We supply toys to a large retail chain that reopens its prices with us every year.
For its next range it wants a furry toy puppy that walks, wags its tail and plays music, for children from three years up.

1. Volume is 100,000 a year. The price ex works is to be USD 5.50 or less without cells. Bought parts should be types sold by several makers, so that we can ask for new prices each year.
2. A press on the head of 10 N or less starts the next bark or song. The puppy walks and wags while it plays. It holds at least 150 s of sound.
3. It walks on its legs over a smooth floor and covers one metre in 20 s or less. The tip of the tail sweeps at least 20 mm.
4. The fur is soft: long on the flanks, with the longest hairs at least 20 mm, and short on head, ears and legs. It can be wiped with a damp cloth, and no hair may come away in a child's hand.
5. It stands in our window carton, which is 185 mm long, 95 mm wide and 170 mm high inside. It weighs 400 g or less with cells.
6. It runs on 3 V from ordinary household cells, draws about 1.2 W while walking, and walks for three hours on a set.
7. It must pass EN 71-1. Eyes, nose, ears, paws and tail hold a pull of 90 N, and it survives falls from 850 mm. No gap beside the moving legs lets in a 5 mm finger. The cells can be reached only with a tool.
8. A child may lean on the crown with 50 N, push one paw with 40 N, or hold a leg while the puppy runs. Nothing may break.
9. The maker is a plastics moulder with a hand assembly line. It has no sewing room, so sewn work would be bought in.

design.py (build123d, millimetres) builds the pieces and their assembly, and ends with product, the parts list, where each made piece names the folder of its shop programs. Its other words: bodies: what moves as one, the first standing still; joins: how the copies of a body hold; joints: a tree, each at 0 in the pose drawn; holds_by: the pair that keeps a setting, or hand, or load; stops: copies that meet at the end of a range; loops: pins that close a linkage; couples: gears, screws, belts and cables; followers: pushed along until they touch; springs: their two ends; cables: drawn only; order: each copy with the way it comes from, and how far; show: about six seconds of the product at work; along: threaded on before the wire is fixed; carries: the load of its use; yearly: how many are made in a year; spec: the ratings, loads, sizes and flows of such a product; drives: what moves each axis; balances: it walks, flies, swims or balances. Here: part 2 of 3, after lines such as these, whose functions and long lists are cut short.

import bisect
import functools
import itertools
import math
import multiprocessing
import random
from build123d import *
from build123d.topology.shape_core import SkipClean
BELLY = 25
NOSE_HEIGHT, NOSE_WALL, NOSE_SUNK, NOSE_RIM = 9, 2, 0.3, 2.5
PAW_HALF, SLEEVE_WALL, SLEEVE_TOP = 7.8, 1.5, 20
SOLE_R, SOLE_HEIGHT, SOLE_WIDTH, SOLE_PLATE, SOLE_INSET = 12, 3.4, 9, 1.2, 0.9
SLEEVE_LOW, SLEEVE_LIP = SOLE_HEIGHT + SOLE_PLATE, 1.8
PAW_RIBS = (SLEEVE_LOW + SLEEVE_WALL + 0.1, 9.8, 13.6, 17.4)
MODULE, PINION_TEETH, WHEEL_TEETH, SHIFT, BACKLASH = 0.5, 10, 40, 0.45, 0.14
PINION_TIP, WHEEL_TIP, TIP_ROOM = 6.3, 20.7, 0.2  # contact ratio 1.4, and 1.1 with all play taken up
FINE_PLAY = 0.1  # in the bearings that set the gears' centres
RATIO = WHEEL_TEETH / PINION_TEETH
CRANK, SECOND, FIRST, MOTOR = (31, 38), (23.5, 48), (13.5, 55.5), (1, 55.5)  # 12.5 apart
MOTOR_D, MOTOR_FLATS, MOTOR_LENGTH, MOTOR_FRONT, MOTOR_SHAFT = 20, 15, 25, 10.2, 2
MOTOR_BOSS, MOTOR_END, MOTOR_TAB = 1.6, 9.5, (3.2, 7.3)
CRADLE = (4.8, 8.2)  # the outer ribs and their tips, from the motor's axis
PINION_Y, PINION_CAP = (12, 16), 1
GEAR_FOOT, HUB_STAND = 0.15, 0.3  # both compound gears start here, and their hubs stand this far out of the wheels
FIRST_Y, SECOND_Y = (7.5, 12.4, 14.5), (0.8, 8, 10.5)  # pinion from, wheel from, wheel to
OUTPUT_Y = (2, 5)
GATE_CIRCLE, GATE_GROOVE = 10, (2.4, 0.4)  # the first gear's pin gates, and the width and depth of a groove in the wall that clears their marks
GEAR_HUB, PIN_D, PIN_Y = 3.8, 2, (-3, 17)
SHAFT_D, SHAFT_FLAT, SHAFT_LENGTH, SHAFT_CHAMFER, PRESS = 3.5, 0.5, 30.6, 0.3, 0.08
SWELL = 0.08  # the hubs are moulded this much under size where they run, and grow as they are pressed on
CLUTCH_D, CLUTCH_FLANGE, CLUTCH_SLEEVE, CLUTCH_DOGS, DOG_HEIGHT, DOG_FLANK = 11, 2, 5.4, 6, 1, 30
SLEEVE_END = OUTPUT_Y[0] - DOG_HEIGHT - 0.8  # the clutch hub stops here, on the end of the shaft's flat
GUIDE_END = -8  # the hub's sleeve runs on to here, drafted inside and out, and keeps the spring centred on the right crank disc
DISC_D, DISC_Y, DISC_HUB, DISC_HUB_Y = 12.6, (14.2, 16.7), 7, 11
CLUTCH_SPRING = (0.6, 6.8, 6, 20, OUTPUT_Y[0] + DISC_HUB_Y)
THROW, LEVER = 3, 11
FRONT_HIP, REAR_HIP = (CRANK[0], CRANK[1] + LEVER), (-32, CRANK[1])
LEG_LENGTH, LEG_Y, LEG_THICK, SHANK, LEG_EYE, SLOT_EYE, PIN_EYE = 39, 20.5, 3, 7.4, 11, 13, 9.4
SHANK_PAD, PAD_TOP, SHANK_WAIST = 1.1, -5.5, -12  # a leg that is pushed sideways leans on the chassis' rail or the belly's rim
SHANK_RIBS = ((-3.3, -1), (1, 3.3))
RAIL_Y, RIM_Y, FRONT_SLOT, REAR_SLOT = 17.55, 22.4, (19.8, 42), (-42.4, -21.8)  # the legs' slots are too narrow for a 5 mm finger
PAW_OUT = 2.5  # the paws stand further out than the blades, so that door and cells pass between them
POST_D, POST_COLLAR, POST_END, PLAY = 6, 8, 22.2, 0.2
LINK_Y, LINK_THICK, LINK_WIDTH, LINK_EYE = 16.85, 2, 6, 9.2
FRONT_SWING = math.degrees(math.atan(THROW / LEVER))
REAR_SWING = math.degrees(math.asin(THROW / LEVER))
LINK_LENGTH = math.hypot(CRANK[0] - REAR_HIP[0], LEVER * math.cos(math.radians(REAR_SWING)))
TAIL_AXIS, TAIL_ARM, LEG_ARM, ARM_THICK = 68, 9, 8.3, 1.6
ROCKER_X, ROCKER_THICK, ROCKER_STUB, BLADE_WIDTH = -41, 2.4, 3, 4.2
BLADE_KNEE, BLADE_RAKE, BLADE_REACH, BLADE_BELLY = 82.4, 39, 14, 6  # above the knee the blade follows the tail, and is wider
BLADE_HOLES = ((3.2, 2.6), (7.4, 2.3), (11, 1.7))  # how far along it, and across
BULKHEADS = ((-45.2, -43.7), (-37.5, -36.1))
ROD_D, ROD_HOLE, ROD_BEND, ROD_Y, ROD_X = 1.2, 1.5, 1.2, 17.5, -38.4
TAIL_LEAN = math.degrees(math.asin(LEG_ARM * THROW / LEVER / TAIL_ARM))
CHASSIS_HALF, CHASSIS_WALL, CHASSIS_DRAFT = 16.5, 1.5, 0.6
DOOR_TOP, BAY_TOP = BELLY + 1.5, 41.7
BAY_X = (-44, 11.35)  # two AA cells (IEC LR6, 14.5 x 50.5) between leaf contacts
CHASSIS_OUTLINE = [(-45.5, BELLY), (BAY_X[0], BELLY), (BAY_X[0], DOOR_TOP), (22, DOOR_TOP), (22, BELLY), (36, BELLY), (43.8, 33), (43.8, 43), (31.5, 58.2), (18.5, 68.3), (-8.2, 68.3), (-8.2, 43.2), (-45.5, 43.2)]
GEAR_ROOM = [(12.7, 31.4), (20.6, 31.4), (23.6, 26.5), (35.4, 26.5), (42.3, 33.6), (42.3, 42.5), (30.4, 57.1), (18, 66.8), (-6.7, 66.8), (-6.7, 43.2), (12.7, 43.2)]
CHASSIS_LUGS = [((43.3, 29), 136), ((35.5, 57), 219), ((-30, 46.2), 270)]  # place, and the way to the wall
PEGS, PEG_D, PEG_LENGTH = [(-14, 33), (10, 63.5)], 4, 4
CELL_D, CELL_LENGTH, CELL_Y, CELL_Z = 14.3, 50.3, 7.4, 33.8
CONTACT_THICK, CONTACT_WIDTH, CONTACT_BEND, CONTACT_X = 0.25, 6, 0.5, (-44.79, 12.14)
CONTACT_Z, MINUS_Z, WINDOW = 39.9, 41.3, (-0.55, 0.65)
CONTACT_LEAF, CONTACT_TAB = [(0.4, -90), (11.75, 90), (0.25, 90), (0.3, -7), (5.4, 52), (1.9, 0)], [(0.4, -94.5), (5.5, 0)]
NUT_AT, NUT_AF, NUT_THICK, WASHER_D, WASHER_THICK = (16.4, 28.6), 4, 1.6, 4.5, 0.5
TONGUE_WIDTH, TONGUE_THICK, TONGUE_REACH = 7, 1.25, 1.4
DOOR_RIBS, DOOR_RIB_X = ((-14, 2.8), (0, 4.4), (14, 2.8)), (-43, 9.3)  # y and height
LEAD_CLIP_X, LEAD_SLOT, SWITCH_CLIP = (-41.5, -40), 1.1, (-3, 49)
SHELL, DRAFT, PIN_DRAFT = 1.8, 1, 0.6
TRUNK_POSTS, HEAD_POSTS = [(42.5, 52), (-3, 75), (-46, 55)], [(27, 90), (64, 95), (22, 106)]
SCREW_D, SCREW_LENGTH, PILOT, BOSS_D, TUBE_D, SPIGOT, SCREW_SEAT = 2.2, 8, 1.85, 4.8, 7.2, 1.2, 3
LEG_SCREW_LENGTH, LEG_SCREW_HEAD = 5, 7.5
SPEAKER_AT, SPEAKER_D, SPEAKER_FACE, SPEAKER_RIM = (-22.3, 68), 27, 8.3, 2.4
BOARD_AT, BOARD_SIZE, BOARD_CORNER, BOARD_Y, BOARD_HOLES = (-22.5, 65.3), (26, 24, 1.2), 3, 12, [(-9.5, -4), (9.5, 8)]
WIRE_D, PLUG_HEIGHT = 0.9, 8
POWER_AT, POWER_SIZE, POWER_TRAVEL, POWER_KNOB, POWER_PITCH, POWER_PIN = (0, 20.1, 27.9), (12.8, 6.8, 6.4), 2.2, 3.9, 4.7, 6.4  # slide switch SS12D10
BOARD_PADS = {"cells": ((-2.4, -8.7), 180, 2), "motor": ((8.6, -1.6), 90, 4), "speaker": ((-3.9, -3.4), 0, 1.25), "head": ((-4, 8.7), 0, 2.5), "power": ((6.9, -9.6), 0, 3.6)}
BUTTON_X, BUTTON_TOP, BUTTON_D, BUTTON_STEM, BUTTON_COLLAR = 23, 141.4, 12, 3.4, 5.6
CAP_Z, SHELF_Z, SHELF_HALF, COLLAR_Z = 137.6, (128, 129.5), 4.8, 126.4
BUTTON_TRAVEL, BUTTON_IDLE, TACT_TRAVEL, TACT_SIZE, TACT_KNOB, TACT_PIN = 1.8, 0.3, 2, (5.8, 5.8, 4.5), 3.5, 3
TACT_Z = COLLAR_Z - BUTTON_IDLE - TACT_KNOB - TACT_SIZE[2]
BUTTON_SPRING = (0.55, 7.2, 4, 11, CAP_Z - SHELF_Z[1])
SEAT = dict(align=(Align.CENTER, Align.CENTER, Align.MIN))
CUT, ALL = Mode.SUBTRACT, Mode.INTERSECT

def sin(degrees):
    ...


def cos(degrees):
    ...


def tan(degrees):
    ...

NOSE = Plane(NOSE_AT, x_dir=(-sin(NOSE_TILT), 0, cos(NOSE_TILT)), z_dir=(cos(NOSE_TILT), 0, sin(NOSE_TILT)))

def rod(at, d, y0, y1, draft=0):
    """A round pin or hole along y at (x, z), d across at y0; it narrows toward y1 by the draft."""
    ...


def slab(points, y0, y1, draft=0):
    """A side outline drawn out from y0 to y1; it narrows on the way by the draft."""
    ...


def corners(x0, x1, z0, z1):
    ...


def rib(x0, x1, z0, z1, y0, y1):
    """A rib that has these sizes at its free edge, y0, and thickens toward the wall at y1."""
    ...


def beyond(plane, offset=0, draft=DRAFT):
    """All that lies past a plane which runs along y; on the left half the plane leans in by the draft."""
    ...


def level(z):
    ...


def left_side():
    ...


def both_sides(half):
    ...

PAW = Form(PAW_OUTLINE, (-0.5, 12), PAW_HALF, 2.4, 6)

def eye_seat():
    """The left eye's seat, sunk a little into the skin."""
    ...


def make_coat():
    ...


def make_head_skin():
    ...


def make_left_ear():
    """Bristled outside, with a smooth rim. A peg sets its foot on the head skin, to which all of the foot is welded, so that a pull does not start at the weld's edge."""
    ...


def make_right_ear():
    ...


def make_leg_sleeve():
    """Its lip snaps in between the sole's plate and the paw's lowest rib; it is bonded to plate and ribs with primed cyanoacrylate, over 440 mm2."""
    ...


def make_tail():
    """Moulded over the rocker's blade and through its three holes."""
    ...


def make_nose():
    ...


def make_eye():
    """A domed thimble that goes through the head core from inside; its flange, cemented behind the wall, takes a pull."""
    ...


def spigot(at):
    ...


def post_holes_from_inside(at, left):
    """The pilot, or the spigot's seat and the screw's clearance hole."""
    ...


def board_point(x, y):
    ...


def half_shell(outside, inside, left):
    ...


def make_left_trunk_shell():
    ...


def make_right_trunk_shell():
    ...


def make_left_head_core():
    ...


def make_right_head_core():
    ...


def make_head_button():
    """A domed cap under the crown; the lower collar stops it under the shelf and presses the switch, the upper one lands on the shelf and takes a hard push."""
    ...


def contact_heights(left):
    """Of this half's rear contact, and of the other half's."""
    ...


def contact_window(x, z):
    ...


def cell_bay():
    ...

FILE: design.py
@functools.cache
def chassis_outside(left):
    lug_top = SCREW_LENGTH - SCREW_SEAT + 2.7 if left else SCREW_SEAT
    with BuildPart() as part:
        add(slab(CHASSIS_OUTLINE, 0, CHASSIS_HALF, CHASSIS_DRAFT))
        add(slab(corners(BAY_X[0] - 3.2, BAY_X[0] - 0.5, BELLY, DOOR_TOP + 2.9), 0, TONGUE_WIDTH / 2 + 1.8, CHASSIS_DRAFT))  # hood over the door's tongue
        z = contact_heights(left)[1]
        add(slab(corners(BAY_X[0] - 1.4, BAY_X[0] - 0.1, z + WINDOW[0] + 0.1, z + WINDOW[1] - 0.1), 0, 0.2 + CONTACT_WIDTH / 2 - CELL_Y, CHASSIS_DRAFT))
        for at, way in CHASSIS_LUGS:
            add(rod(at, BOSS_D + 0.2 if left else TUBE_D, 0, lug_top, PIN_DRAFT))
            add(slab([(at[0] + r * cos(way) - s * sin(way), at[1] + r * sin(way) + s * cos(way)) for r, s in corners(0, 3.5, -2, 2)], 0, lug_top, PIN_DRAFT))
            if left:
                add(spigot(at))
        add([rod(at, PEG_D, CHASSIS_HALF, CHASSIS_HALF + PEG_LENGTH, 1.5) for at in PEGS])
        add([rod(at, POST_D + 0.08, CHASSIS_HALF - 0.5, POST_END, PIN_DRAFT) for at in (FRONT_HIP, REAR_HIP)])
        # collars at the posts' roots; the front one sits high, to let the link's eye pass
        add([rod(at, POST_COLLAR, CHASSIS_HALF - 0.5, LINK_Y + LINK_THICK, DRAFT) for at in ((FRONT_HIP[0], FRONT_HIP[1] + 0.8), REAR_HIP)])
        # rails along the legs' slots; the front one runs right across, and shuts the corner under the gear room
        add(slab(corners(REAR_SLOT[0] + 0.5, REAR_SLOT[1] - 0.5, DOOR_TOP + 0.3, DOOR_TOP + 1.8), CHASSIS_HALF - 0.5, RAIL_Y, DRAFT))
        add(slab(corners(CHASSIS_OUTLINE[4][0], FRONT_SLOT[1] - 0.1, BELLY, DOOR_TOP + 0.2), 0, RAIL_Y, CHASSIS_DRAFT))
        # a hook over the bay keeps the cell's lead off the tail rod
        roof = BAY_TOP + CHASSIS_WALL
        add(slab(corners(*LEAD_CLIP_X, roof - 0.5, roof + LEAD_SLOT + 0.5), 0, 1.5, PIN_DRAFT))
        add(slab(corners(*LEAD_CLIP_X, roof + LEAD_SLOT, roof + LEAD_SLOT + 1.3), 0, 5, PIN_DRAFT))
        add([rod(at, PILOT, POST_END, POST_END - LEG_SCREW_LENGTH - 0.6, PIN_DRAFT) for at in (FRONT_HIP, REAR_HIP)], mode=CUT)
        add(rod(CRANK, DISC_D + 0.8, CHASSIS_HALF, DISC_Y[0] - PLAY, DRAFT), mode=CUT)  # well for the crank disc
        add(slab(corners(NUT_AT[0] - 2.1, NUT_AT[0] + 2.1, NUT_AT[1] - 0.5, NUT_AT[1] + 1.3), CHASSIS_HALF, 4, PIN_DRAFT), mode=CUT)  # cores out the nut's block
        if left:
            add([rod(at, 4.6, CHASSIS_HALF, PIN_Y[1] + 1.5, DRAFT) for at in (FIRST, SECOND)])
        else:
            add([rod(at, 2.2, 1.5 - PIN_Y[0], CHASSIS_HALF, -PIN_DRAFT) for at in (FIRST, SECOND)], mode=CUT)
    return part.part


@functools.cache
def chassis_inside(left):
    inner, (mx, mz), can = CHASSIS_HALF - CHASSIS_WALL, MOTOR, MOTOR_D / 2 + 0.05
    with BuildPart() as room:
        add(slab(GEAR_ROOM, 0, inner, CHASSIS_DRAFT))
        add(rod(CRANK, DISC_D + 3.6, DISC_Y[0] - PLAY - CHASSIS_WALL, CHASSIS_HALF, -DRAFT), mode=CUT)
        add(rod(CRANK, DISC_HUB + 3, DISC_HUB_Y + 0.3, inner - 1, -DRAFT), mode=CUT)  # crank bearing
        (hx, hz), foot = FRONT_HIP, DISC_Y[0] - PLAY - CHASSIS_WALL + 0.2  # ribs behind the front hip post
        add([rib(hx - 0.6, hx + 0.6, hz - 4, hz + 9, foot, inner), rib(hx - 4.4, hx + 9, hz - 0.6, hz + 0.6, foot, inner)], mode=CUT)
        if left:
            # six ribs cradle the can next to the pinion, and their steps stop its front face
            cradle = [rib(mx + x - 0.55, mx + x + 0.55, *sorted((mz + way * CRADLE[1], mz + way * (can + 3))), 0.5, inner) for x in (-CRADLE[0], 0, CRADLE[0]) for way in (-1, 1)]
            seat = rod(MOTOR, MOTOR_D + 0.06, MOTOR_FRONT + 0.1, 0, -PIN_DRAFT) + rod(MOTOR, MOTOR_D + 0.2, 1.5, 0, -20)
            add([piece - seat for piece in cradle], mode=CUT)
            faces = {at: y[2] + HUB_STAND + PLAY for at, y in ((FIRST, FIRST_Y), (SECOND, SECOND_Y))}
            add(rod(SECOND, 5, faces[SECOND], inner, -DRAFT) - rod(FIRST, WHEEL_TIP + 0.7, inner, 0, -DRAFT), mode=CUT)  # a boss beside the first wheel
            add([rod(at, PIN_D + 0.8, y - 0.05, y + 0.5, 40) for at, y in faces.items()])
            add([rod(at, PIN_D + 0.05, y - 0.1, PIN_Y[1] + 0.3) for at, y in faces.items()])
            add(rod(FIRST, GATE_CIRCLE + GATE_GROOVE[0], inner - 0.1, inner + GATE_GROOVE[1], DRAFT) - rod(FIRST, GATE_CIRCLE - GATE_GROOVE[0], CHASSIS_HALF, inner - 1, DRAFT))
            add(rod(MOTOR, PINION_TIP + 1.2, inner - 1, CHASSIS_HALF + 1, 2.5))
        else:
            for z0, z1 in ((mz + can + 0.15, mz + can + 3), (mz - can - 3, mz - can - 0.15)):  # ribs over, under and beside the motor lead it to its rear seat
                add(rib(mx - 0.6, mx + 0.6, z0, z1, 0.5, inner), mode=CUT)
            add(rib(mx + MOTOR_FLATS / 2 + 0.22, mx + MOTOR_FLATS / 2 + 1.3, mz - can - 3, mz + can + 3, 0.5, inner), mode=CUT)
            add([rod(at, 4.6, 0.1, inner, -PIN_DRAFT) for at in (FIRST, SECOND)], mode=CUT)
            add([rod(at, PIN_D + 0.05, 0, 0.3 - PIN_Y[0]) for at in (FIRST, SECOND)])
            add([rod(at, PIN_D + 0.8, 0, 0.5, 40) for at in (FIRST, SECOND)])
            add(rod(MOTOR, 10.35, inner - 1, CHASSIS_HALF + 1, 2.5))
            add([rod((mx + way * MOTOR_TAB[0], mz + MOTOR_TAB[1]), 2.8, inner - 1, CHASSIS_HALF + 1, 2.5) for way in (-1, 1)])
        add(rod(CRANK, DISC_HUB + FINE_PLAY, DISC_HUB_Y, DISC_Y[0]))
        # cell bay, with a window in each end wall for the contacts, and the pockets for the door's tongue and washer
        add([cell_bay(), contact_window(CONTACT_X[0], contact_heights(left)[0]), contact_window(CONTACT_X[1], CONTACT_Z)])
        add(slab(corners(BAY_X[0] - 1.7, BAY_X[0] + 1, DOOR_TOP - 0.1, DOOR_TOP + TONGUE_THICK + 0.15), 0, TONGUE_WIDTH / 2 + 0.2, CHASSIS_DRAFT))
        add(slab(corners(NUT_AT[0] - WASHER_D / 2 - 0.3, NUT_AT[0] + WASHER_D / 2 + TONGUE_REACH + 0.5, BELLY, DOOR_TOP + WASHER_THICK + 0.03), 0, WASHER_D / 2 + 0.3, CHASSIS_DRAFT))
        # trap of the door's nut (ISO 4032 M2) and way for its screw
        with BuildSketch(level(NUT_AT[1] - 0.1)):
            with Locations((NUT_AT[0], 0)):
                RegularPolygon(NUT_AF / 2 + 0.05, 6, major_radius=False, rotation=30)
        extrude(amount=NUT_THICK + 0.2)
        with Locations((NUT_AT[0], 0, BELLY)):
            Cylinder(1.15, 8, **SEAT)
        add(left_side(), mode=ALL)
        add([hole for at, _ in CHASSIS_LUGS for hole in post_holes_from_inside(at, left)])
    return room.part


def make_left_chassis():
    return half_shell(chassis_outside, chassis_inside, True)


def make_right_chassis():
    return half_shell(chassis_outside, chassis_inside, False)


def make_battery_door():
    """Its tongue hooks into the bay's rear wall; three ribs stiffen it and bed the cells."""
    back, front, thick = BAY_X[0] + 0.2, NUT_AT[0] + 3.8, DOOR_TOP - BELLY
    with BuildPart() as door:
        with BuildSketch(level(thick)):
            with Locations(((back + front) / 2, 0)):
                RectangleRounded(front - back, 2 * CHASSIS_HALF - 0.2, 1.5)
        extrude(amount=-thick, taper=DRAFT)
        with BuildSketch(level(thick)):
            with Locations((back + 0.3, 0)):
                Rectangle(2 * (TONGUE_REACH + 0.3), TONGUE_WIDTH)
        extrude(amount=TONGUE_THICK, taper=DRAFT)
        for y, height in DOOR_RIBS:
            with BuildSketch(level(thick)):
                with Locations((sum(DOOR_RIB_X) / 2, y)):
                    SlotOverall(DOOR_RIB_X[1] - DOOR_RIB_X[0], 1.15)
            extrude(amount=height, taper=DRAFT)
        with Locations((NUT_AT[0], 0, 0)):
            Cylinder(1.15, thick, mode=CUT, **SEAT)
    return door.part


def contact_strip(runs, way, width, y=0):
    """Strip that runs from the middle of the clip toward +x (way 1) or -x (way -1), bent as runs says."""
    with BuildPart() as strip:
        with BuildLine():
            at, heading = Vector(0, 0, CONTACT_THICK / 2), 0
            for length, bend in runs:
                ahead = Vector(way * cos(heading), 0, sin(heading))
                Line(at, at := at + ahead * length)
                if bend:
                    radius, turn = CONTACT_BEND + CONTACT_THICK / 2, math.copysign(1, bend)
                    spot = lambda a: at + Vector(way * (sin(heading + a) - sin(heading)), 0, cos(heading) - cos(heading + a)) * (radius * turn)
                    ThreePointArc(at, spot(bend / 2), spot(bend))
                    at, heading = spot(bend), heading + bend
        with BuildSketch(Plane.YZ):
            with Locations((0, CONTACT_THICK / 2)):
                Rectangle(width, CONTACT_THICK)
        sweep()
    return strip.part.translate((0, y, 0))


TAB_HOLE, TAB_HOLE_DOWN = 1.2, 4.4


def make_cell_contact():
    """A hairpin that hangs on the bay's end wall, with a solder tab behind; its tip lands on its back before it can take a set."""
    with BuildPart() as contact:
        add(contact_strip(CONTACT_LEAF, 1, CONTACT_WIDTH))
        add(contact_strip(CONTACT_TAB, -1, CONTACT_WIDTH))
        with Locations(Plane((-1, 0, -TAB_HOLE_DOWN), z_dir=(1, 0, 0))):
            Cylinder(TAB_HOLE / 2, 1, mode=CUT)
    return contact.part


def make_bridge_contact():
    """Two hairpins on one clip put the cells in series."""
    with BuildPart() as contact:
        add(contact_strip(CONTACT_TAB, -1, 2 * CELL_Y + CONTACT_WIDTH))
        add([contact_strip(CONTACT_LEAF, 1, CONTACT_WIDTH, y) for y in (-CELL_Y, CELL_Y)])
    return contact.part


def make_board():
    with BuildPart() as board:
        with BuildSketch():
            RectangleRounded(*BOARD_SIZE[:2], BOARD_CORNER)
            with Locations(*BOARD_HOLES):
                Circle(SCREW_D / 2 + 0.15, mode=CUT)
        extrude(amount=BOARD_SIZE[2])
    return board.part


# ================================================================ Drive. Round pieces are built along z, which is y in the product.
@functools.cache
def teeth(count):
    """An involute gear's outline with a tooth on +x; the pinions are shifted out and the wheels in."""
    pinion = count == PINION_TEETH
    shift, pitch = SHIFT if pinion else -SHIFT, MODULE * count / 2
    base, root, tip = pitch * cos(20), MODULE * (PINION_TEETH + WHEEL_TEETH) / 2 - (WHEEL_TIP if pinion else PINION_TIP) / 2 - TIP_ROOM, (PINION_TIP if pinion else WHEEL_TIP) / 2
    thick = MODULE * (math.pi / 2 + 2 * shift * tan(20)) - BACKLASH * (0.3 if pinion else 0.7)
    involute = lambda r: math.tan(a := math.acos(min(base / r, 1))) - a
    half = lambda r: math.degrees(thick / 2 / pitch + involute(pitch) - involute(r))
    spot = lambda r, a: (r * cos(a), r * sin(a))
    flank = (base, (base + tip) / 2, tip)
    with BuildSketch() as outline:
        with BuildLine():
            for a in (360 * k / count for k in range(count)):
                for way in (-1, 1):
                    Line(spot(root, a + way * half(root)), spot(base, a + way * half(base)))
                    ThreePointArc(*(spot(r, a + way * half(r)) for r in flank))
                Line(spot(tip, a - half(tip)), spot(tip, a + half(tip)))
                Line(spot(root, a + half(root)), spot(root, a + 360 / count - half(root)))
        make_face()
    return outline.sketch


def lead_in(d, z, way):
    """A chamfer at the mouth of a hole that runs from z toward way."""
    return Solid.make_cone(d / 2 + 0.3, d / 2 - 0.1, 0.4, Plane((0, 0, z), z_dir=(0, 0, way)))


def make_motor_pinion():
    """Pressed onto the knurl of the 2 mm motor shaft, until the shaft's end meets its cap."""
    depth = MOTOR_FRONT + MOTOR_END - PINION_Y[0]
    with BuildPart() as pinion:
        extrude(teeth(PINION_TEETH), PINION_Y[1] - PINION_Y[0], dir=(0, 0, 1))
        with BuildSketch(level(PINION_Y[1] - PINION_Y[0])):
            Circle(GEAR_HUB / 2)
        extrude(amount=MOTOR_FRONT + MOTOR_END + PINION_CAP - PINION_Y[1], taper=DRAFT)
        Cylinder((MOTOR_SHAFT - PRESS) / 2, depth, mode=CUT, **SEAT)
        add(lead_in(MOTOR_SHAFT, 0, 1), mode=CUT)
    return pinion.part


def gear_bore(waist, end):
    """One side of a compound gear's bore, which widens by its draft from the waist to the end."""
    r, length = PIN_D / 2 + 0.05, abs(end - waist)
    return Solid.make_cone(r, r + length * tan(PIN_DRAFT), length, Plane((0, 0, waist), z_dir=(0, 0, end - waist)))


def compound_gear(pinion_from, wheel_from, wheel_to):
    ends = GEAR_FOOT, wheel_to + HUB_STAND
    with BuildPart() as gear:
        extrude(level(pinion_from) * teeth(PINION_TEETH), wheel_from - pinion_from, dir=(0, 0, 1))
        extrude(level(wheel_from) * teeth(WHEEL_TEETH), wheel_to - wheel_from, dir=(0, 0, 1))
        for start, end in zip((pinion_from, wheel_to), ends):
            with BuildSketch(level(start)):
                Circle(GEAR_HUB / 2)
            extrude(amount=end - start, taper=DRAFT)
        add([gear_bore((pinion_from + wheel_to) / 2, end) for end in ends], mode=CUT)
    return gear.part


def make_first_gear():
    return compound_gear(*FIRST_Y)


def make_second_gear():
    return compound_gear(*SECOND_Y)


def clutch_dogs(play):
    """Sloping dogs under z = 0, which ride out of their notches when a leg is held."""
    half, tip = 1.1 + play, 1.1 + play - (DOG_HEIGHT + play) * tan(DOG_FLANK)
    with BuildPart() as dog:
        with BuildSketch(Plane.YZ.offset(CLUTCH_SLEEVE / 2 - 0.5)):
            Polygon((-half, 0), (-tip, -DOG_HEIGHT - play), (tip, -DOG_HEIGHT - play), (half, 0), align=None)
        extrude(amount=(CLUTCH_D - CLUTCH_SLEEVE) / 2 + 0.2 + 4 * play)
    return [dog.part.rotate(Axis.Z, 360 * k / CLUTCH_DOGS) for k in range(CLUTCH_DOGS)]


def make_output_gear():
    with BuildPart() as gear:
        extrude(teeth(WHEEL_TEETH), OUTPUT_Y[1] - OUTPUT_Y[0], dir=(0, 0, -1))
        Cylinder((CLUTCH_SLEEVE + FINE_PLAY) / 2, 10, mode=CUT)
        add(clutch_dogs(0.03), mode=CUT)
    return gear.part


def shaft_section(less=0):
    """The shaft's D, with its flat toward +x."""
    with BuildSketch() as section:
        Circle((SHAFT_D - less) / 2)
        with Locations(((SHAFT_D - less) / 2 - SHAFT_FLAT, 0)):
            Rectangle(SHAFT_D, SHAFT_D, align=(Align.MIN, Align.CENTER), mode=CUT)
    return section.sketch


def make_clutch_hub():
    """The output gear runs on its sleeve, whose far end guides the clutch spring."""
    sleeve, guide, r = OUTPUT_Y[1] - SLEEVE_END, SLEEVE_END - GUIDE_END, (CLUTCH_SLEEVE - SWELL) / 2
    with BuildPart() as hub:
        Cylinder(CLUTCH_D / 2, CLUTCH_FLANGE, **SEAT)
        with BuildSketch():
            Circle(r)
        extrude(amount=-sleeve)
        with Locations((0, 0, -sleeve - guide)):
            Cone(r - guide * tan(DRAFT), r, guide, **SEAT)
            chamfer(hub.edges().sort_by(Axis.Z)[0], 0.2)
            Cone(SHAFT_D / 2 + guide * tan(PIN_DRAFT), SHAFT_D / 2, guide, mode=CUT, **SEAT)
        add(clutch_dogs(0))
        extrude(shaft_section(PRESS), 10, both=True, mode=CUT)
    return hub.part


def make_crankshaft():
    """Two flats on opposite sides key the crank discs half a turn apart; the left one also keys the clutch hub, and its end stops it. Knurls hold all three on against the clutch spring."""
    end, flat = SHAFT_LENGTH / 2, SHAFT_D / 2 - SHAFT_FLAT
    with BuildPart() as shaft:
        Cylinder(SHAFT_D / 2, SHAFT_LENGTH)
        chamfer(shaft.edges().filter_by(GeomType.CIRCLE), SHAFT_CHAMFER)
        with BuildSketch(Plane.XZ):
            Polygon(*corners(flat, SHAFT_D, SLEEVE_END, end), align=None)
            Polygon(*corners(-SHAFT_D, -flat, -end, 0.5 - DISC_HUB_Y), align=None)
        extrude(amount=SHAFT_D, both=True, mode=CUT)
    return shaft.part


def make_crank_disc():
    """The pin stands on the side away from the shaft's flat; the shaft's end stops on the floor of the bore."""
    with BuildPart() as disc:
        with Locations((0, 0, DISC_Y[0])):
            Cylinder(DISC_D / 2, DISC_Y[1] - DISC_Y[0], **SEAT)
        with BuildSketch(level(DISC_Y[0])):
            Circle((DISC_HUB - SWELL) / 2)
        extrude(amount=DISC_HUB_Y - DISC_Y[0])
        chamfer(disc.edges().sort_by(Axis.Z)[0], 0.3)
        with Locations((THROW, 0, DISC_Y[1])):
            Cylinder(POST_D / 2, POST_END - DISC_Y[1], **SEAT)
        chamfer(disc.edges().sort_by(Axis.Z)[-1], 0.3)
        with Locations((THROW, 0, POST_END - LEG_SCREW_LENGTH - 0.6)):
            Cylinder(0.4 * SCREW_D, 10, mode=CUT, **SEAT)
        extrude(shaft_section(PRESS).rotate(Axis.Z, 180), SHAFT_LENGTH / 2, dir=(0, 0, 1), mode=CUT)
        add(lead_in(SHAFT_D - 0.2, DISC_HUB_Y, 1), mode=CUT)
    return disc.part


def make_side_link():
    """Its eye rides on the crank pin; its own pin, on +x, swings the rear leg. Pushed, it bows toward the chassis' wall, which backs it."""
    pin_end = POST_END - LINK_Y
    with BuildPart() as link:
        with BuildSketch():
            with Locations((LINK_LENGTH / 2, 0)):
                Rectangle(LINK_LENGTH, LINK_WIDTH)
            Circle(LINK_EYE / 2)
            with Locations((LINK_LENGTH, 0)):
                Circle(LINK_EYE / 2 - 1)
            fillet([v for v in vertices() if abs(abs(v.Y) - LINK_WIDTH / 2) < 0.01], 2)
            Circle((POST_D + PLAY) / 2, mode=CUT)
        extrude(amount=LINK_THICK)
        with Locations((LINK_LENGTH, 0, 0)):
            Cylinder(POST_D / 2, pin_end, **SEAT)
            Cylinder(0.4 * SCREW_D, pin_end, mode=CUT, **SEAT)
    return link.part


@functools.cache
def paw_core():
    """Blade and ribs that fill the sleeve a little tight, on a plate and a rounded sole; z from the sole."""
    with BuildPart() as half:
        add(slab(corners(-15, 15, PAW_RIBS[0], SLEEVE_TOP + 0.4), 0, LEG_THICK / 2))
        add([slab(corners(-15, 15, z, z + 1.5), LEG_THICK / 2, PAW_HALF, DRAFT) for z in PAW_RIBS])
        add([slab(corners(*x, PAW_RIBS[2] + 0.4, SLEEVE_TOP + 0.4), LEG_THICK / 2, PAW_HALF, PIN_DRAFT) for x in SHANK_RIBS])
        add(PAW.solid(SLEEVE_WALL - 0.15), mode=ALL)
        add(slab(corners(-15, 15, SLEEVE_LOW - 0.5, PAW_RIBS[0] + 0.5), 0, LEG_THICK / 2) & PAW.solid(SLEEVE_WALL + SLEEVE_LIP))  # the groove for the sleeve's lip
        add((slab(corners(-15, 15, SOLE_HEIGHT, SLEEVE_LOW), 0, LEG_THICK / 2) + slab(corners(-15, 15, SOLE_HEIGHT, SLEEVE_LOW), LEG_THICK / 2, PAW_HALF, PIN_DRAFT)) & PAW.solid(SOLE_INSET))
    with BuildPart() as sole:
        add(rod((0, SOLE_R), 2 * SOLE_R, 0, SOLE_WIDTH / 2, DRAFT))
        fillet(sole.edges().filter_by(GeomType.CIRCLE).sort_by(Axis.Y)[-1], 2.2)
        add(beyond(level(SOLE_HEIGHT + 0.3), draft=PIN_DRAFT), mode=CUT)
    return both_sides(half.part + sole.part).clean().translate((0, PAW_OUT, -LEG_LENGTH))


def leg(rear, left):
    """The origin lies in the hole that it hangs by."""
    low = SLEEVE_TOP - LEG_LENGTH
    with BuildPart() as part:
        with BuildSketch(Plane.XZ):
            Polygon((-LEG_EYE / 2, 0), (-SHANK / 2, SHANK_WAIST), (-SHANK / 2, low - 2), (SHANK / 2, low - 2), (SHANK / 2, SHANK_WAIST), (LEG_EYE / 2, 0), align=None)
            Circle(LEG_EYE / 2)
            if rear:  # lever with a hole for the link's pin
                Polygon((LEG_EYE / 2, 0), (PIN_EYE / 2, LEVER), (-PIN_EYE / 2, LEVER), (-LEG_EYE / 2, 0), align=None)
                with Locations((0, LEVER)):
                    Circle(PIN_EYE / 2)
                    Circle((POST_D + PLAY) / 2, mode=CUT)
            else:  # slot for the hip post, with stout sides
                with Locations((0, LEVER / 2)):
                    Rectangle(LEG_EYE, LEVER)
                with Locations((0, LEVER + THROW)):
                    Circle(PIN_EYE / 2)
                with Locations((0, LEVER)):
                    Circle(SLOT_EYE / 2)
                    SlotCenterToCenter(2 * THROW + PLAY, POST_D + PLAY, rotation=90, mode=CUT)
            Circle((POST_D + PLAY) / 2, mode=CUT)
        extrude(amount=LEG_THICK / 2, both=True)
        if rear and left:  # arm for the tail rod, thin so that the rod's hook can tilt in it
            with BuildSketch(Plane.XZ.offset(-LEG_THICK / 2)):
                with Locations((-LEG_ARM / 2, 0)):
                    SlotCenterToCenter(LEG_ARM, 4.6)
                with Locations((-LEG_ARM, 0)):
                    Circle(ROD_HOLE / 2 + 0.05, mode=CUT)
                Circle((POST_D + PLAY) / 2, mode=CUT)
            extrude(amount=ARM_THICK)
        add(slab(corners(0.05 - SHANK / 2, SHANK / 2 - 0.05, low + 0.1, PAD_TOP), -LEG_THICK / 2, -LEG_THICK / 2 - SHANK_PAD, DRAFT))
        add(paw_core())
        if not left:
            mirror(about=Plane.XZ, mode=Mode.REPLACE)
    return part.part


def make_left_front_leg():
    return leg(rear=False, left=True)


def make_right_front_leg():
    return leg(rear=False, left=False)


def make_left_rear_leg():
    return leg(rear=True, left=True)


def make_right_rear_leg():
    return leg(rear=True, left=False)


BLADE = Plane((0, 0, BLADE_KNEE - TAIL_AXIS), x_dir=(0, 1, 0), z_dir=(cos(BLADE_RAKE), 0, sin(BLADE_RAKE)))  # its y runs up the raked blade


def blade_holes():
    reach, more = ROCKER_THICK + 0.4, (ROCKER_THICK + 0.4) * tan(2)
    return [Solid.make_cone(d / 2 + more, d / 2 - more, 2 * reach, Plane(BLADE.from_local_coords((0, along, 0)), z_dir=(1, 0, 0)).offset(-reach)) for along, d in BLADE_HOLES]


def make_tail_rocker():
    """About the tail's axis: a raked, pierced blade for the tail, an arm for the rod, and two stubs."""
    with BuildPart() as rocker:
        with BuildSketch(BLADE):
            half = [(BLADE_WIDTH / 2, 0), (BLADE_BELLY / 2, 2), (BLADE_BELLY / 2, 6), (BLADE_WIDTH / 2 - 0.3, BLADE_REACH - 2), (0.8, BLADE_REACH)]
            Polygon(*half, *((-y, along) for y, along in half[::-1]), align=None)
        extrude(amount=ROCKER_THICK / 2, dir=(1, 0, 0), both=True)
        add(blade_holes(), mode=CUT)
        with BuildSketch(Plane.YZ):
            Circle(3)
            Rectangle(BLADE_WIDTH, BLADE_KNEE - TAIL_AXIS, align=(Align.CENTER, Align.MIN))
            with Locations((TAIL_ARM / 2, 0)):
                SlotCenterToCenter(TAIL_ARM, 4.4)
            with Locations((TAIL_ARM, 0)):
                Circle(ROD_HOLE / 2, mode=CUT)
        extrude(amount=ROCKER_THICK / 2, both=True)
        for shoulder, end in ((BULKHEADS[0][1] + PLAY, BULKHEADS[0][0] - 0.2), (BULKHEADS[1][0] - PLAY, BULKHEADS[1][1])):
            for d, x in ((ROCKER_STUB + 1, shoulder), (ROCKER_STUB, end)):
                with BuildSketch(Plane.YZ):
                    Circle(d / 2)
                extrude(amount=x - ROCKER_X)
    return rocker.part


ROD_FOOT = Vector(REAR_HIP[0] - LEG_ARM * cos(REAR_SWING), LEG_Y + (LEG_THICK - ARM_THICK) / 2, REAR_HIP[1] - LEG_ARM * sin(REAR_SWING))
ROD_HEAD = Vector(ROCKER_X, TAIL_ARM * cos(TAIL_LEAN), TAIL_AXIS - TAIL_ARM * sin(TAIL_LEAN))

# A hook in the leg, up beside the chassis, in over it, and a hook in the rocker
ROD_POINTS = [Vector(p) - ROD_FOOT for p in ((ROD_FOOT.X, POST_END + 0.8, ROD_FOOT.Z), (ROD_FOOT.X, ROD_Y, ROD_FOOT.Z), (ROD_FOOT.X, ROD_Y, 50), (ROD_X, ROD_HEAD.Y, ROD_HEAD.Z), (ROCKER_X - 2.2, ROD_HEAD.Y, ROD_HEAD.Z))]


def make_tail_rod():
    with BuildPart() as wire:
        with BuildLine():
            FilletPolyline(*ROD_POINTS, radius=ROD_BEND)
        with BuildSketch(Plane(ROD_POINTS[0], z_dir=(0, -1, 0))):
            Circle(ROD_D / 2)
        sweep()
    return wire.part


def coil(wire, outside, coils, free, fitted):
    with BuildPart() as spring:
        Cylinder(outside / 2, fitted, **SEAT)
        Cylinder(outside / 2 - wire, fitted, mode=CUT, **SEAT)
    return spring.part


def make_clutch_spring():
    return coil(*CLUTCH_SPRING)


def make_button_spring():
    return coil(*BUTTON_SPRING)


# ================================================================ Bought pieces
def turned(*profile):
    with BuildPart() as part:
        with BuildSketch(Plane.XZ):
            Polygon(*profile, align=None)
        revolve(axis=Axis.Z)
    return part.part


def make_motor():
    """Size 130: the front face lies at z = 0; the two solder tabs stand on the end cap."""
    with BuildPart() as motor:
        with BuildSketch():
            Circle(MOTOR_D / 2)
            Rectangle(MOTOR_FLATS, MOTOR_D, mode=ALL)
        extrude(amount=-MOTOR_LENGTH)
        Cylinder(3, MOTOR_BOSS, **SEAT)
        with Locations((0, 0, -MOTOR_LENGTH - 2)):
            Cylinder(5, 2, **SEAT)
        with Locations(*((way * MOTOR_TAB[0], -MOTOR_TAB[1], -MOTOR_LENGTH - 3) for way in (-1, 1))):
            Box(1.6, 0.4, 3, **SEAT)
        with Locations((0, 0, -MOTOR_LENGTH)):
            Cylinder(MOTOR_SHAFT / 2 + 0.03, MOTOR_LENGTH + 2, mode=CUT, **SEAT)
        with Locations((0, 0, -MOTOR_LENGTH / 2)):
            Cylinder(6.5, 14.4, mode=CUT)
    return motor.part


def make_motor_rotor():
    shaft, middle = MOTOR_SHAFT / 2, -MOTOR_LENGTH / 2
    return turned((0, 0.2 - MOTOR_LENGTH), (shaft, 0.2 - MOTOR_LENGTH), (shaft, middle - 7), (6.2, middle - 7), (6.2, middle + 7), (shaft, middle + 7), (shaft, MOTOR_END), (0, MOTOR_END))


def make_gear_pin():
    r, length = PIN_D / 2, PIN_Y[1] - PIN_Y[0]
    return turned((0, 0), (r - 0.2, 0), (r, 0.2), (r, length - 0.2), (r - 0.2, length), (0, length))


def make_cell():
    r = CELL_D / 2
    return turned((0, 0), (r - 0.4, 0), (r, 0.5), (r, 48.6), (r - 0.4, 49.1), (2.55, 49.1), (2.55, CELL_LENGTH), (0, CELL_LENGTH))


def screw(d, length, head, height, point, washer=0):
    """A pan head with a cross recess; the face that bears lies at z = 0."""
    rim = [(washer / 2, 0), (washer / 2, 0.5), (head / 2, 0.5)] if washer else [(head / 2, 0)]
    with BuildPart() as part:
        add(turned((0, -length), (d / 2 - point / 2, -length), (d / 2, point - length), (d / 2, 0), *rim, (head / 2, 0.58 * height), (head / 3, height), (0, height)))
        with Locations((0, 0, height)):
            Box(head / 2, 0.5, 1.6, mode=CUT)
            Box(0.5, head / 2, 1.6, mode=CUT)
    return part.part


def make_shell_screw():
    return screw(SCREW_D, SCREW_LENGTH, 4.2, 1.83, 1.76)


def make_leg_screw():
    return screw(SCREW_D, LEG_SCREW_LENGTH, 4, 1.7, 1, LEG_SCREW_HEAD)


def make_door_screw():
    return screw(2, 6, 4, 1.6, 0.3)


def make_door_nut():
    with BuildPart() as nut:
        with BuildSketch():
            RegularPolygon(NUT_AF / 2, 6, major_radius=False, rotation=30)
            Circle(1, mode=CUT)
        extrude(amount=NUT_THICK)
    return nut.part


def make_door_washer():
    with BuildPart() as washer:
        Cylinder(WASHER_D / 2, WASHER_THICK, **SEAT)
        Cylinder(1, WASHER_THICK, mode=CUT, **SEAT)
    return washer.part


SPEAKER_TAB = (4, -9.5)


def make_speaker():
    """Its film cone faces -z, from z = 0; magnet and solder tabs lie behind."""
    r = SPEAKER_D / 2
    with BuildPart() as speaker:
        add(turned((0, 0.5), (4, 1.2), (r - 1.5, 0.4), (r - 1.5, 0), (r, 0), (r, SPEAKER_RIM), (6.5, SPEAKER_RIM + 0.6), (6.5, 5), (0, 5)))
        with Locations(*((way * SPEAKER_TAB[0], -SPEAKER_TAB[1], SPEAKER_RIM) for way in (-1, 1))):
            Box(2.4, 2, 0.8, **SEAT)
    return speaker.part


def make_head_switch():
    with BuildPart() as switch:
        Box(*TACT_SIZE, **SEAT)
        with Locations((0, 0, 1)):
            Cylinder(1.8, TACT_SIZE[2], mode=CUT, **SEAT)
        with Locations((-2.25, 0, -TACT_PIN), (2.25, 0, -TACT_PIN)):
            Box(0.3, 0.7, TACT_PIN, **SEAT)
    return switch.part


def make_head_switch_knob():
    low, top = 1 + TACT_TRAVEL, TACT_SIZE[2] + TACT_KNOB
    return turned((0, low), (1.75, low), (1.75, top), (0, top))


def make_power_switch():
    with BuildPart() as switch:
        Box(*POWER_SIZE, **SEAT)
        Box(POWER_KNOB + POWER_TRAVEL, POWER_KNOB + 0.1, 2, mode=CUT, **SEAT)
        with Locations(*((k * POWER_PITCH, 0, POWER_SIZE[2]) for k in (-1, 0, 1))):
            Box(1.2, 0.8, POWER_PIN, **SEAT)
    return switch.part


def make_power_switch_knob():
    with BuildPart() as knob:
        with Locations((0, 0, -4)):
            Box(POWER_KNOB, POWER_KNOB, 6, **SEAT)
    return knob.part


# ================================================================ Places, with the right crank pin forward
def across(at, y=0, turn=0, way=1):
    """For a piece built along z: at (x, z), its z along way * y, its x turned up from forward."""
    return Plane((at[0], y, at[1]), x_dir=(cos(turn), 0, sin(turn)), z_dir=(0, way, 0)).location


def pinion_turn(pinion, wheel, wheel_turn):
    """The turn at which a pinion's teeth stand in its wheel's gaps."""
    toward = math.degrees(math.atan2(wheel[1] - pinion[1], wheel[0] - pinion[0]))
    return toward - (wheel_turn - toward - 180 - 180 / WHEEL_TEETH) * RATIO


SECOND_TURN = pinion_turn(SECOND, CRANK, 0)
FIRST_TURN = pinion_turn(FIRST, SECOND, SECOND_TURN)
MOTOR_TURN = pinion_turn(MOTOR, FIRST, FIRST_TURN)
SIDES = {"right": -1, "left": 1}
CRANK_PIN = {s: (CRANK[0] - s * THROW, CRANK[1]) for s in (-1, 1)}
LINK_PIN = {s: (REAR_HIP[0] - s * THROW, REAR_HIP[1] + LEVER * cos(REAR_SWING)) for s in (-1, 1)}
LINK_TURN = 180 - math.degrees(math.asin(LEVER * cos(REAR_SWING) / LINK_LENGTH))
FRONT_LEG = {s: Location((CRANK_PIN[s][0], s * LEG_Y, CRANK[1]), (0, s * FRONT_SWING, 0)) for s in (-1, 1)}
REAR_LEG = {s: Location((REAR_HIP[0], s * LEG_Y, REAR_HIP[1]), (0, -s * REAR_SWING, 0)) for s in (-1, 1)}
TAIL = Location((ROCKER_X, 0, TAIL_AXIS), (-TAIL_LEAN, 0, 0))
CELL_BACK = sum(CONTACT_X) / 2 - CELL_LENGTH / 2
BOARD_TOP = BOARD_Y - BOARD_SIZE[2]


def eye_place(s):
    flip = lambda v: Vector(v.X, s * v.Y, v.Z)
    return Plane(flip(eye_seat().origin), x_dir=flip(eye_seat().x_dir), z_dir=flip(eye_seat().z_dir))


def pad(name, k, y=BOARD_TOP):
    """Where a lead reaches the board, or the point at y over it."""
    (u, v), way, apart = BOARD_PADS[name]
    x, z = board_point(u + k * apart * cos(way), v + k * apart * sin(way))
    return x, y, z


def meanwhile(make):
    """Builds a furred skin beside the other pieces, where the computer can; the function that it returns gives the piece."""
    if "fork" not in multiprocessing.get_all_start_methods():
        return make
    near, far = multiprocessing.Pipe()
    with far:
        multiprocessing.get_context("fork").Process(target=lambda: far.send(make()), daemon=True).start()
    return near.recv


if __name__ == "__main__":
    coat, head_skin = meanwhile(make_coat), meanwhile(make_head_skin)
    sleeve, eye = make_leg_sleeve(), make_eye()
    crank_disc, side_link, gear_pin, cell, contact = make_crank_disc(), make_side_link(), make_gear_pin(), make_cell(), make_cell_contact()
    shell_screw, leg_screw = make_shell_screw(), make_leg_screw()
    assembly = Compound(children=[
        Location() * make_right_chassis(),  # Right chassis-1
        Location() * make_left_chassis(),  # Left chassis-1
        Location() * make_left_trunk_shell(),  # Left trunk shell-1
        Location() * make_right_trunk_shell(),  # Right trunk shell-1
        Location() * make_left_head_core(),  # Left head core-1
        Location() * make_right_head_core(),  # Right head core-1
        Location() * make_left_ear(),  # Left ear-1
        Location() * make_right_ear(),  # Right ear-1
        NOSE.offset(-NOSE_SUNK).location * make_nose(),  # Nose-1
        *[eye_place(s).location * eye for s in (-1, 1)],  # Eye
        TAIL * make_tail(),  # Tail-1
        TAIL * make_tail_rocker(),  # Tail rocker-1
        Location(ROD_FOOT) * make_tail_rod(),  # Tail rod-1
        FRONT_LEG[-1] * make_right_front_leg(),  # Right front leg-1
        FRONT_LEG[1] * make_left_front_leg(),  # Left front leg-1
        REAR_LEG[-1] * make_right_rear_leg(),  # Right rear leg-1
        REAR_LEG[1] * make_left_rear_leg(),  # Left rear leg-1
        *[legs[s] * Location((0, s * PAW_OUT, -LEG_LENGTH)) * sleeve for legs in (FRONT_LEG, REAR_LEG) for s in (-1, 1)],  # Leg sleeve
        *[across(CRANK_PIN[s], s * LINK_Y, LINK_TURN, s) * side_link for s in (-1, 1)],  # Side link
        *[across(at, s * POST_END, way=s) * leg_screw for s in (-1, 1) for at in (CRANK_PIN[s], LINK_PIN[s], FRONT_HIP, REAR_HIP)],  # Leg screw
        across(MOTOR, MOTOR_FRONT) * make_motor(),  # Motor-1
        across(MOTOR, MOTOR_FRONT) * make_motor_rotor(),  # Motor rotor-1
        across(MOTOR, PINION_Y[0], MOTOR_TURN) * make_motor_pinion(),  # Motor pinion-1
        across(FIRST, 0, FIRST_TURN) * make_first_gear(),  # First gear-1
        across(SECOND, 0, SECOND_TURN) * make_second_gear(),  # Second gear-1
        *[across(at, PIN_Y[0]) * gear_pin for at in (FIRST, SECOND)],  # Gear pin
        across(CRANK, OUTPUT_Y[1]) * make_output_gear(),  # Output gear-1
        across(CRANK, OUTPUT_Y[1]) * make_clutch_hub(),  # Clutch hub-1
        across(CRANK, -DISC_HUB_Y) * make_clutch_spring(),  # Clutch spring-1
        across(CRANK) * make_crankshaft(),  # Crankshaft-1
        *[across(CRANK, 0, 90 + 90 * s, s) * crank_disc for s in (-1, 1)],  # Crank disc
        Location((BUTTON_X, 0, COLLAR_Z)) * make_head_button(),  # Head button-1
        Location((BUTTON_X, 0, SHELF_Z[1])) * make_button_spring(),  # Button spring-1
        Location((BUTTON_X, 0, TACT_Z)) * make_head_switch(),  # Head switch-1
        Location((BUTTON_X, 0, TACT_Z)) * make_head_switch_knob(),  # Head switch knob-1
        Location(POWER_AT) * make_power_switch(),  # Power switch-1
        Location(Vector(POWER_AT) - (POWER_TRAVEL / 2, 0, 0)) * make_power_switch_knob(),  # Power switch knob-1
        across(BOARD_AT, BOARD_Y, way=-1) * make_board(),  # Board-1
        across(SPEAKER_AT, -SPEAKER_FACE) * make_speaker(),  # Speaker-1
        *[Location((CONTACT_X[0], y, z)) * contact for y, z in ((-CELL_Y, MINUS_Z), (CELL_Y, CONTACT_Z))],  # Cell contact
        Location((CONTACT_X[1], 0, CONTACT_Z), (0, 0, 180)) * make_bridge_contact(),  # Bridge contact-1
        Location((CELL_BACK, -CELL_Y, CELL_Z), (0, 90, 0)) * cell,  # Cell-1
        Location((CELL_BACK + CELL_LENGTH, CELL_Y, CELL_Z), (0, -90, 0)) * cell,  # Cell-2
        Location((0, 0, BELLY)) * make_battery_door(),  # Battery door-1
        Location((NUT_AT[0], 0, BELLY), (180, 0, 0)) * make_door_screw(),  # Door screw-1
        Location((NUT_AT[0], 0, DOOR_TOP)) * make_door_washer(),  # Door washer-1
        Location((NUT_AT[0], 0, NUT_AT[1] - 0.1)) * make_door_nut(),  # Door nut-1
        *[across(at, -SCREW_SEAT, way=-1) * shell_screw for at, _ in CHASSIS_LUGS],  # Chassis screw
        *[across(at, -SCREW_SEAT, way=-1) * shell_screw for at in TRUNK_POSTS],  # Trunk screw
        *[across(at, -SCREW_SEAT, way=-1) * shell_screw for at in HEAD_POSTS],  # Head screw
        *[across(board_point(*hole), BOARD_TOP, way=-1) * shell_screw for hole in BOARD_HOLES],  # Board screw
        Location() * coat(),  # Coat-1
        Location() * head_skin(),  # Head skin-1
    ])

PINK, PINK_RUBBER, BLACK, WHITE = "#f781e0 plastic", "#f781e0 rubber", "black plastic", "white plastic"
LEFT, RIGHT, UP, DOWN = [0, 1, 0], [0, -1, 0], [0, 0, 1], [0, 0, -1]
MOTOR_NAME = "brushed DC motor size 130 with knurled shaft, 3 V 1 W, 7500 rpm, 0.8 mNm rated, 1.2 A stalled"
TACT_NAME, POWER_NAME = "momentary push switch 5.8 x 5.8 x 8, 30 V 0.1 A, 1.6 N, makes at 1 mm of its 2 mm stroke", "slide switch SS12D10, 125 V 2 A"
PULL_TEST = 90  # newtons for 10 s on eyes, nose, ears, sleeves and tail (EN 71-1); the toy is held next to the piece, not by its feet
TAPPING = {"bought": f"TAPPING {SCREW_D}x{SCREW_LENGTH}"}


def made(name, material, finish, **more):
    return {name: {"folder": name.lower().replace(" ", "_"), "material": material, "finish": finish, **more}}


def point(at, y=0):
    return [at[0], y, at[1]]


def hinge(name, on, at, y=0, **more):
    return {"name": name, "type": "hinge", "on": on, "moves": name, "at": point(at, y), "axis": LEFT, **more}


def put(names, way=None, travel=30, **more):
    return {"put": names.split(", "), **({"from": list(way), "travel": travel} if way else {}), **more}


def copies(name, *numbers):
    return ", ".join(f"{name}-{k}" for k in numbers)


def wire(colour, *points):
    """A 30 AWG wire through these points, each passed in the way from the one before to the one after."""
    spots = [Vector(p) for p in points]
    ways = [(spots[min(k + 1, len(spots) - 1)] - spots[max(k - 1, 0)]).normalized() for k in range(len(spots))]
    return {"d": WIRE_D, "finish": f"{colour} plastic", "through": [["frame", list(p), list(w)] for p, w in zip(spots, ways)]}


def plug(name, k):
    """A lead's last run, through its plug into the socket."""
    return pad(name, k, BOARD_TOP - PLUG_HEIGHT), pad(name, k)


PLUS_TAB, MINUS_TAB = ((CONTACT_X[0] - 0.9, y, z - TAB_HOLE_DOWN) for y, z in ((CELL_Y, CONTACT_Z), (-CELL_Y, MINUS_Z)))
POWER_PINS = [(POWER_AT[0] - k * POWER_PITCH, POWER_AT[1], POWER_AT[2] + POWER_SIZE[2] + POWER_PIN) for k in (0, 1)]
MOTOR_TABS = [(MOTOR[0] + way * MOTOR_TAB[0], MOTOR_FRONT - MOTOR_LENGTH - 3, MOTOR[1] + MOTOR_TAB[1]) for way in (-1, 1)]
SPEAKER_TABS = [(SPEAKER_AT[0] + way * SPEAKER_TAB[0], SPEAKER_RIM + 0.8 - SPEAKER_FACE, SPEAKER_AT[1] + SPEAKER_TAB[1]) for way in (-1, 1)]

product = {
    "name": "Walking toy puppy with music",
    "yearly": 100000,
    "pieces": {
        **made("Coat", "TPE", PINK_RUBBER), **made("Head skin", "TPE", PINK_RUBBER), **made("Left ear", "TPE", PINK_RUBBER), **made("Right ear", "TPE", PINK_RUBBER),
        **made("Leg sleeve", "TPE", PINK_RUBBER), **made("Tail", "TPE", PINK_RUBBER), **made("Nose", "ABS", BLACK), **made("Eye", "ABS", BLACK),
        **made("Left trunk shell", "ABS", PINK), **made("Right trunk shell", "ABS", PINK), **made("Left head core", "ABS", PINK), **made("Right head core", "ABS", PINK),
        **made("Left chassis", "ABS", PINK), **made("Right chassis", "ABS", PINK), **made("Battery door", "ABS", PINK), **made("Head button", "ABS", WHITE),
        **made("Left front leg", "ABS", PINK), **made("Right front leg", "ABS", PINK), **made("Left rear leg", "ABS", PINK), **made("Right rear leg", "ABS", PINK),
        **made("Side link", "acetal (POM)", WHITE), **made("Crank disc", "acetal (POM)", WHITE),
        **made("Motor pinion", "acetal (POM)", WHITE), **made("First gear", "PA6", WHITE), **made("Second gear", "acetal (POM)", WHITE), **made("Output gear", "PA6", WHITE),
        **made("Clutch hub", "acetal (POM)", WHITE), **made("Tail rocker", "PA6", PINK),
        **made("Crankshaft", "bolt steel 23MnB4", "zinc steel"), **made("Tail rod", "stainless steel 304", "stainless steel"),
        **made("Clutch spring", "stainless steel 304", "stainless steel"), **made("Button spring", "stainless steel 304", "stainless steel"),
        **made("Cell contact", "phosphor bronze", "nickel", flexible=True), **made("Bridge contact", "phosphor bronze", "nickel", flexible=True),
        **made("Board", "FR4", "green"),
        "Motor": {"bought": MOTOR_NAME, "finish": "zinc steel", "material": "steel", "grams": 11},
        "Motor rotor": {"bought": MOTOR_NAME, "finish": "steel", "material": "steel", "grams": 6},
        "Speaker": {"bought": "film-cone speaker 27 mm, 8 ohm 0.25 W", "finish": "green plastic", "material": "ABS", "grams": 5},
        "Head switch": {"bought": TACT_NAME, "finish": BLACK, "grams": 0.25}, "Head switch knob": {"bought": TACT_NAME, "finish": BLACK, "grams": 0.05},
        "Power switch": {"bought": POWER_NAME, "finish": "steel", "grams": 1.2}, "Power switch knob": {"bought": POWER_NAME, "finish": BLACK, "grams": 0.15},
        "Cell": {"bought": "CELL AA", "grams": 23}, "Gear pin": {"bought": "ISO2338 2x20"}, "Door screw": {"bought": "ISO7045 M2x6"}, "Door nut": {"bought": "ISO4032 M2"},
        # its lips grip the thread, so that the screw stays in the door; drawn with a plain bore
        "Door washer": {"bought": "nylon retaining washer for M2, 4.5 x 0.5", "finish": WHITE, "material": "PA6", "grams": 0.01},
        "Chassis screw": TAPPING, "Trunk screw": TAPPING, "Head screw": TAPPING, "Board screw": TAPPING,
        "Leg screw": {"bought": "washer-head tapping screw for plastics 2.2 x 5, head 7.5", "finish": "zinc steel", "material": "steel", "grams": 0.4,
                      "threads": [{"male": True, "d": SCREW_D, "pitch": -0.8, "from": [0, 0, 0], "to": [0, 0, -LEG_SCREW_LENGTH]}]},
    },
    "bodies": {
        "frame": ["Right chassis-1"],
        "motor": ["Motor rotor-1", "Motor pinion-1"], "first gear": ["First gear-1"], "second gear": ["Second gear-1"],
        "crank": ["Crankshaft-1", "Crank disc-1", "Crank disc-2", "Clutch hub-1", "Output gear-1", "Clutch spring-1", "Leg screw-1", "Leg screw-5"],
        "right front leg": ["Right front leg-1", "Leg sleeve-1"], "left front leg": ["Left front leg-1", "Leg sleeve-2"],
        "right rear leg": ["Right rear leg-1", "Leg sleeve-3"], "left rear leg": ["Left rear leg-1", "Leg sleeve-4"],
        "right link": ["Side link-1", "Leg screw-2"], "left link": ["Side link-2", "Leg screw-6"],
        "tail": ["Tail rocker-1", "Tail-1"], "tail rod": ["Tail rod-1"],
        "head button": ["Head button-1"], "head switch": ["Head switch knob-1"], "power switch": ["Power switch knob-1"],
    },
    "joins": [
        ["Motor pinion-1", "Motor rotor-1", "press"], ["Crank disc-1", "Crankshaft-1", "press"], ["Crank disc-2", "Crankshaft-1", "press"], ["Clutch hub-1", "Crankshaft-1", "press"],
        *[[f"Leg sleeve-{k}", f"{name} leg-1", how] for k, name in enumerate(("Right front", "Left front", "Right rear", "Left rear"), 1) for how in ("snap", "glue")],
        ["Tail-1", "Tail rocker-1", "overmould"], ["Left ear-1", "Head skin-1", "weld"], ["Right ear-1", "Head skin-1", "weld"],
        ["Eye-1", "Right head core-1", "glue"], ["Eye-2", "Left head core-1", "glue"],
        ["Speaker-1", "Right trunk shell-1", "glue"], ["Power switch-1", "Left trunk shell-1", "glue"],
    ],
    "joints": [
        hinge("crank", "frame", CRANK), hinge("second gear", "frame", SECOND, SECOND_Y[1]), hinge("first gear", "frame", FIRST, FIRST_Y[1]), hinge("motor", "frame", MOTOR),
        *[hinge(f"{side} front leg", "crank", CRANK_PIN[s], s * LEG_Y) for side, s in SIDES.items()],
        *[hinge(f"{side} link", "crank", CRANK_PIN[s], s * (LINK_Y + LINK_THICK / 2)) for side, s in SIDES.items()],
        *[hinge(f"{side} rear leg", "frame", REAR_HIP, s * LEG_Y, range=sorted((-s * 0.5, s * (2 * REAR_SWING + 0.5)))) for side, s in SIDES.items()],
        {"name": "tail", "type": "hinge", "on": "frame", "moves": "tail", "at": [ROCKER_X, 0, TAIL_AXIS], "axis": [1, 0, 0], "range": [-0.5, 2 * TAIL_LEAN + 0.5]},
        # the rod's hooks lie loose in their holes
        {"name": "tail rod", "type": "ball", "on": "left rear leg", "moves": "tail rod", "at": list(ROD_FOOT), "axis": LEFT},
        {"name": "head button", "type": "slide", "on": "frame", "moves": "head button", "at": [BUTTON_X, 0, SHELF_Z[0]], "axis": DOWN, "range": [0, BUTTON_TRAVEL]},
        {"name": "head switch", "type": "slide", "on": "frame", "moves": "head switch", "at": [BUTTON_X, 0, TACT_Z + TACT_SIZE[2]], "axis": DOWN, "range": [0, TACT_TRAVEL]},
        {"name": "power switch", "type": "slide", "on": "frame", "moves": "power switch", "at": list(POWER_AT), "axis": [1, 0, 0], "range": [0, POWER_TRAVEL], "holds_by": ["Power switch knob-1", "Power switch-1"]},
    ],
    "stops": [
        *[{"joint": "head button", "at": at, "between": ["Head button-1", "Left head core-1"]} for at in (0, BUTTON_TRAVEL)],
        {"joint": "head switch", "at": TACT_TRAVEL, "between": ["Head switch knob-1", "Head switch-1"]},
        *[{"joint": "power switch", "at": at, "between": ["Power switch knob-1", "Power switch-1"]} for at in (0, POWER_TRAVEL)],
    ],
    "loops": [
        *[{"between": [f"{side} front leg", "frame"], "type": "slot", "at": point(FRONT_HIP, s * LEG_Y), "axis": LEFT, "along": [s * THROW, 0, LEVER]} for side, s in SIDES.items()],
        *[{"between": [f"{side} link", f"{side} rear leg"], "at": point(LINK_PIN[s], s * LEG_Y), "axis": LEFT} for side, s in SIDES.items()],
        {"between": ["tail rod", "tail"], "at": list(ROD_HEAD), "axis": [1, 0, 0]},
    ],
    "couples": [
        {"follows": "second gear", "drive": "crank", "ratio": -RATIO, "between": ["Second gear-1", "Output gear-1"]},
        {"follows": "first gear", "drive": "second gear", "ratio": -RATIO, "between": ["First gear-1", "Second gear-1"]},
        {"follows": "motor", "drive": "first gear", "ratio": -RATIO, "between": ["Motor pinion-1", "First gear-1"]},
    ],
    "followers": [{"joint": "head switch", "between": ["Head switch knob-1", "Head button-1"], "toward": -1}],
    "springs": [{"copy": "Button spring-1", "from": ["frame", [BUTTON_X, 0, SHELF_Z[1]]], "to": ["head button", [BUTTON_X, 0, CAP_Z]]}],
    "drives": [{"joint": "crank", "by": ["Motor-1", "Motor rotor-1"], "rated": 0.035, "peak": 0.07, "speed": 700}],
    "balances": True,  # it walks; it also stands without power
    # Supply: one rail of 3 V from two AA cells in series, 0.4 A walking, 1.2 A stalled.
    # The cells' leads (red, black) plug into J1. Plus runs on through fuse F1, the power switch (red pair, soldered to J5 before both go into the left shell) and the reverse guard Q3.
    # Motor: low-side MOSFET Q1 with flyback diode, plug J2, orange (plus) and blue. Speaker: the voice chip's PWM through Q2, plug J3, yellow pair. Head switch: an input of U1, plug J4, white pair.
    # No two plugs are alike. They are made from the open right side; the speaker's pair has a loop, so that the right shell can lie beside the body.
    "cables": [
        wire("red", PLUS_TAB, (-48.2, 7, 37.5), (-48, 5, 42), (-44.5, 3.2, 43.9), (-40, 3, 43.8), (-35.5, 2.5, 47.5), (-33, 0.5, 51.5), (-28.5, -1.8, 52.5), (-25.3, -0.5, 55.5), *plug("cells", 0)),
        wire("black", MINUS_TAB, (-48.2, -7, 38.5), (-48, -5, 42.3), (-44.5, -3.2, 43.9), (-40, -3, 43.8), (-36, -3, 47.5), (-34, -3, 52.5), (-30, -2.5, 54.6), (-27.3, -0.3, 56.2), *plug("cells", 1)),
        *[wire("red", pin, (pin[0], 21, 43), (SWITCH_CLIP[0] + 0.4 - 0.8 * k, y, 46.3), (SWITCH_CLIP[0], y, 48), (SWITCH_CLIP[0], y, 50), (-5.5, y, 54.5 + k), (-10 - k, 19.5 + k, 55.5 + k), pad("power", 1 - k, 16), pad("power", 1 - k, BOARD_Y))
          for k, (pin, y) in enumerate(zip(POWER_PINS, (22.2, 23.3)))],
        *[wire(("orange", "blue")[k], tab, (tab[0], -19.6, 66), (tab[0], -16, 70.2), (-2 + 3 * k, -8, 70), (-7 + 2 * k, -3 + 1.2 * k, 69.8), (-11.5 + k, -1.5, 66.5 + 3 * k), pad("motor", k, 0.3), *plug("motor", k)) for k, tab in enumerate(MOTOR_TABS)],
        *[wire("yellow", tab, (tab[0] + 1, -2.4, 59.5), (-18 + 2 * k, -2.4, 63.5), (-15.8 + 1.4 * k, -2.6, 71), (-17 + k, -2.4, 78 + k), (-26, -2.4, 79 + k), (-33 - 1.2 * k, -2.4, 73 + 0.5 * k), (-32.5 - k, -2.4, 64), (-28.5, -1.4, 63 - 2.6 * k), *plug("speaker", k)) for k, tab in enumerate(SPEAKER_TABS)],
        *[wire("white", (BUTTON_X + 4.5 * k - 2.25, 0, TACT_Z - TACT_PIN), (BUTTON_X + 4.5 * k - 3.5, y, TACT_Z - 5.7), (15, y, 107), (16, y, 92), (18, y, 77), (15.5, y, 71.5), (8, y, 70), (0, y + 0.5, 70.2), (-8, y + 0.5, 71.5), (-17, -0.4, 74.5 - 1.4 * k), (-23.5 + 2.5 * k, -0.8, 75.4 - 1.4 * k), *plug("head", k))
          for k, y in enumerate((0, 1.2))],
    ],
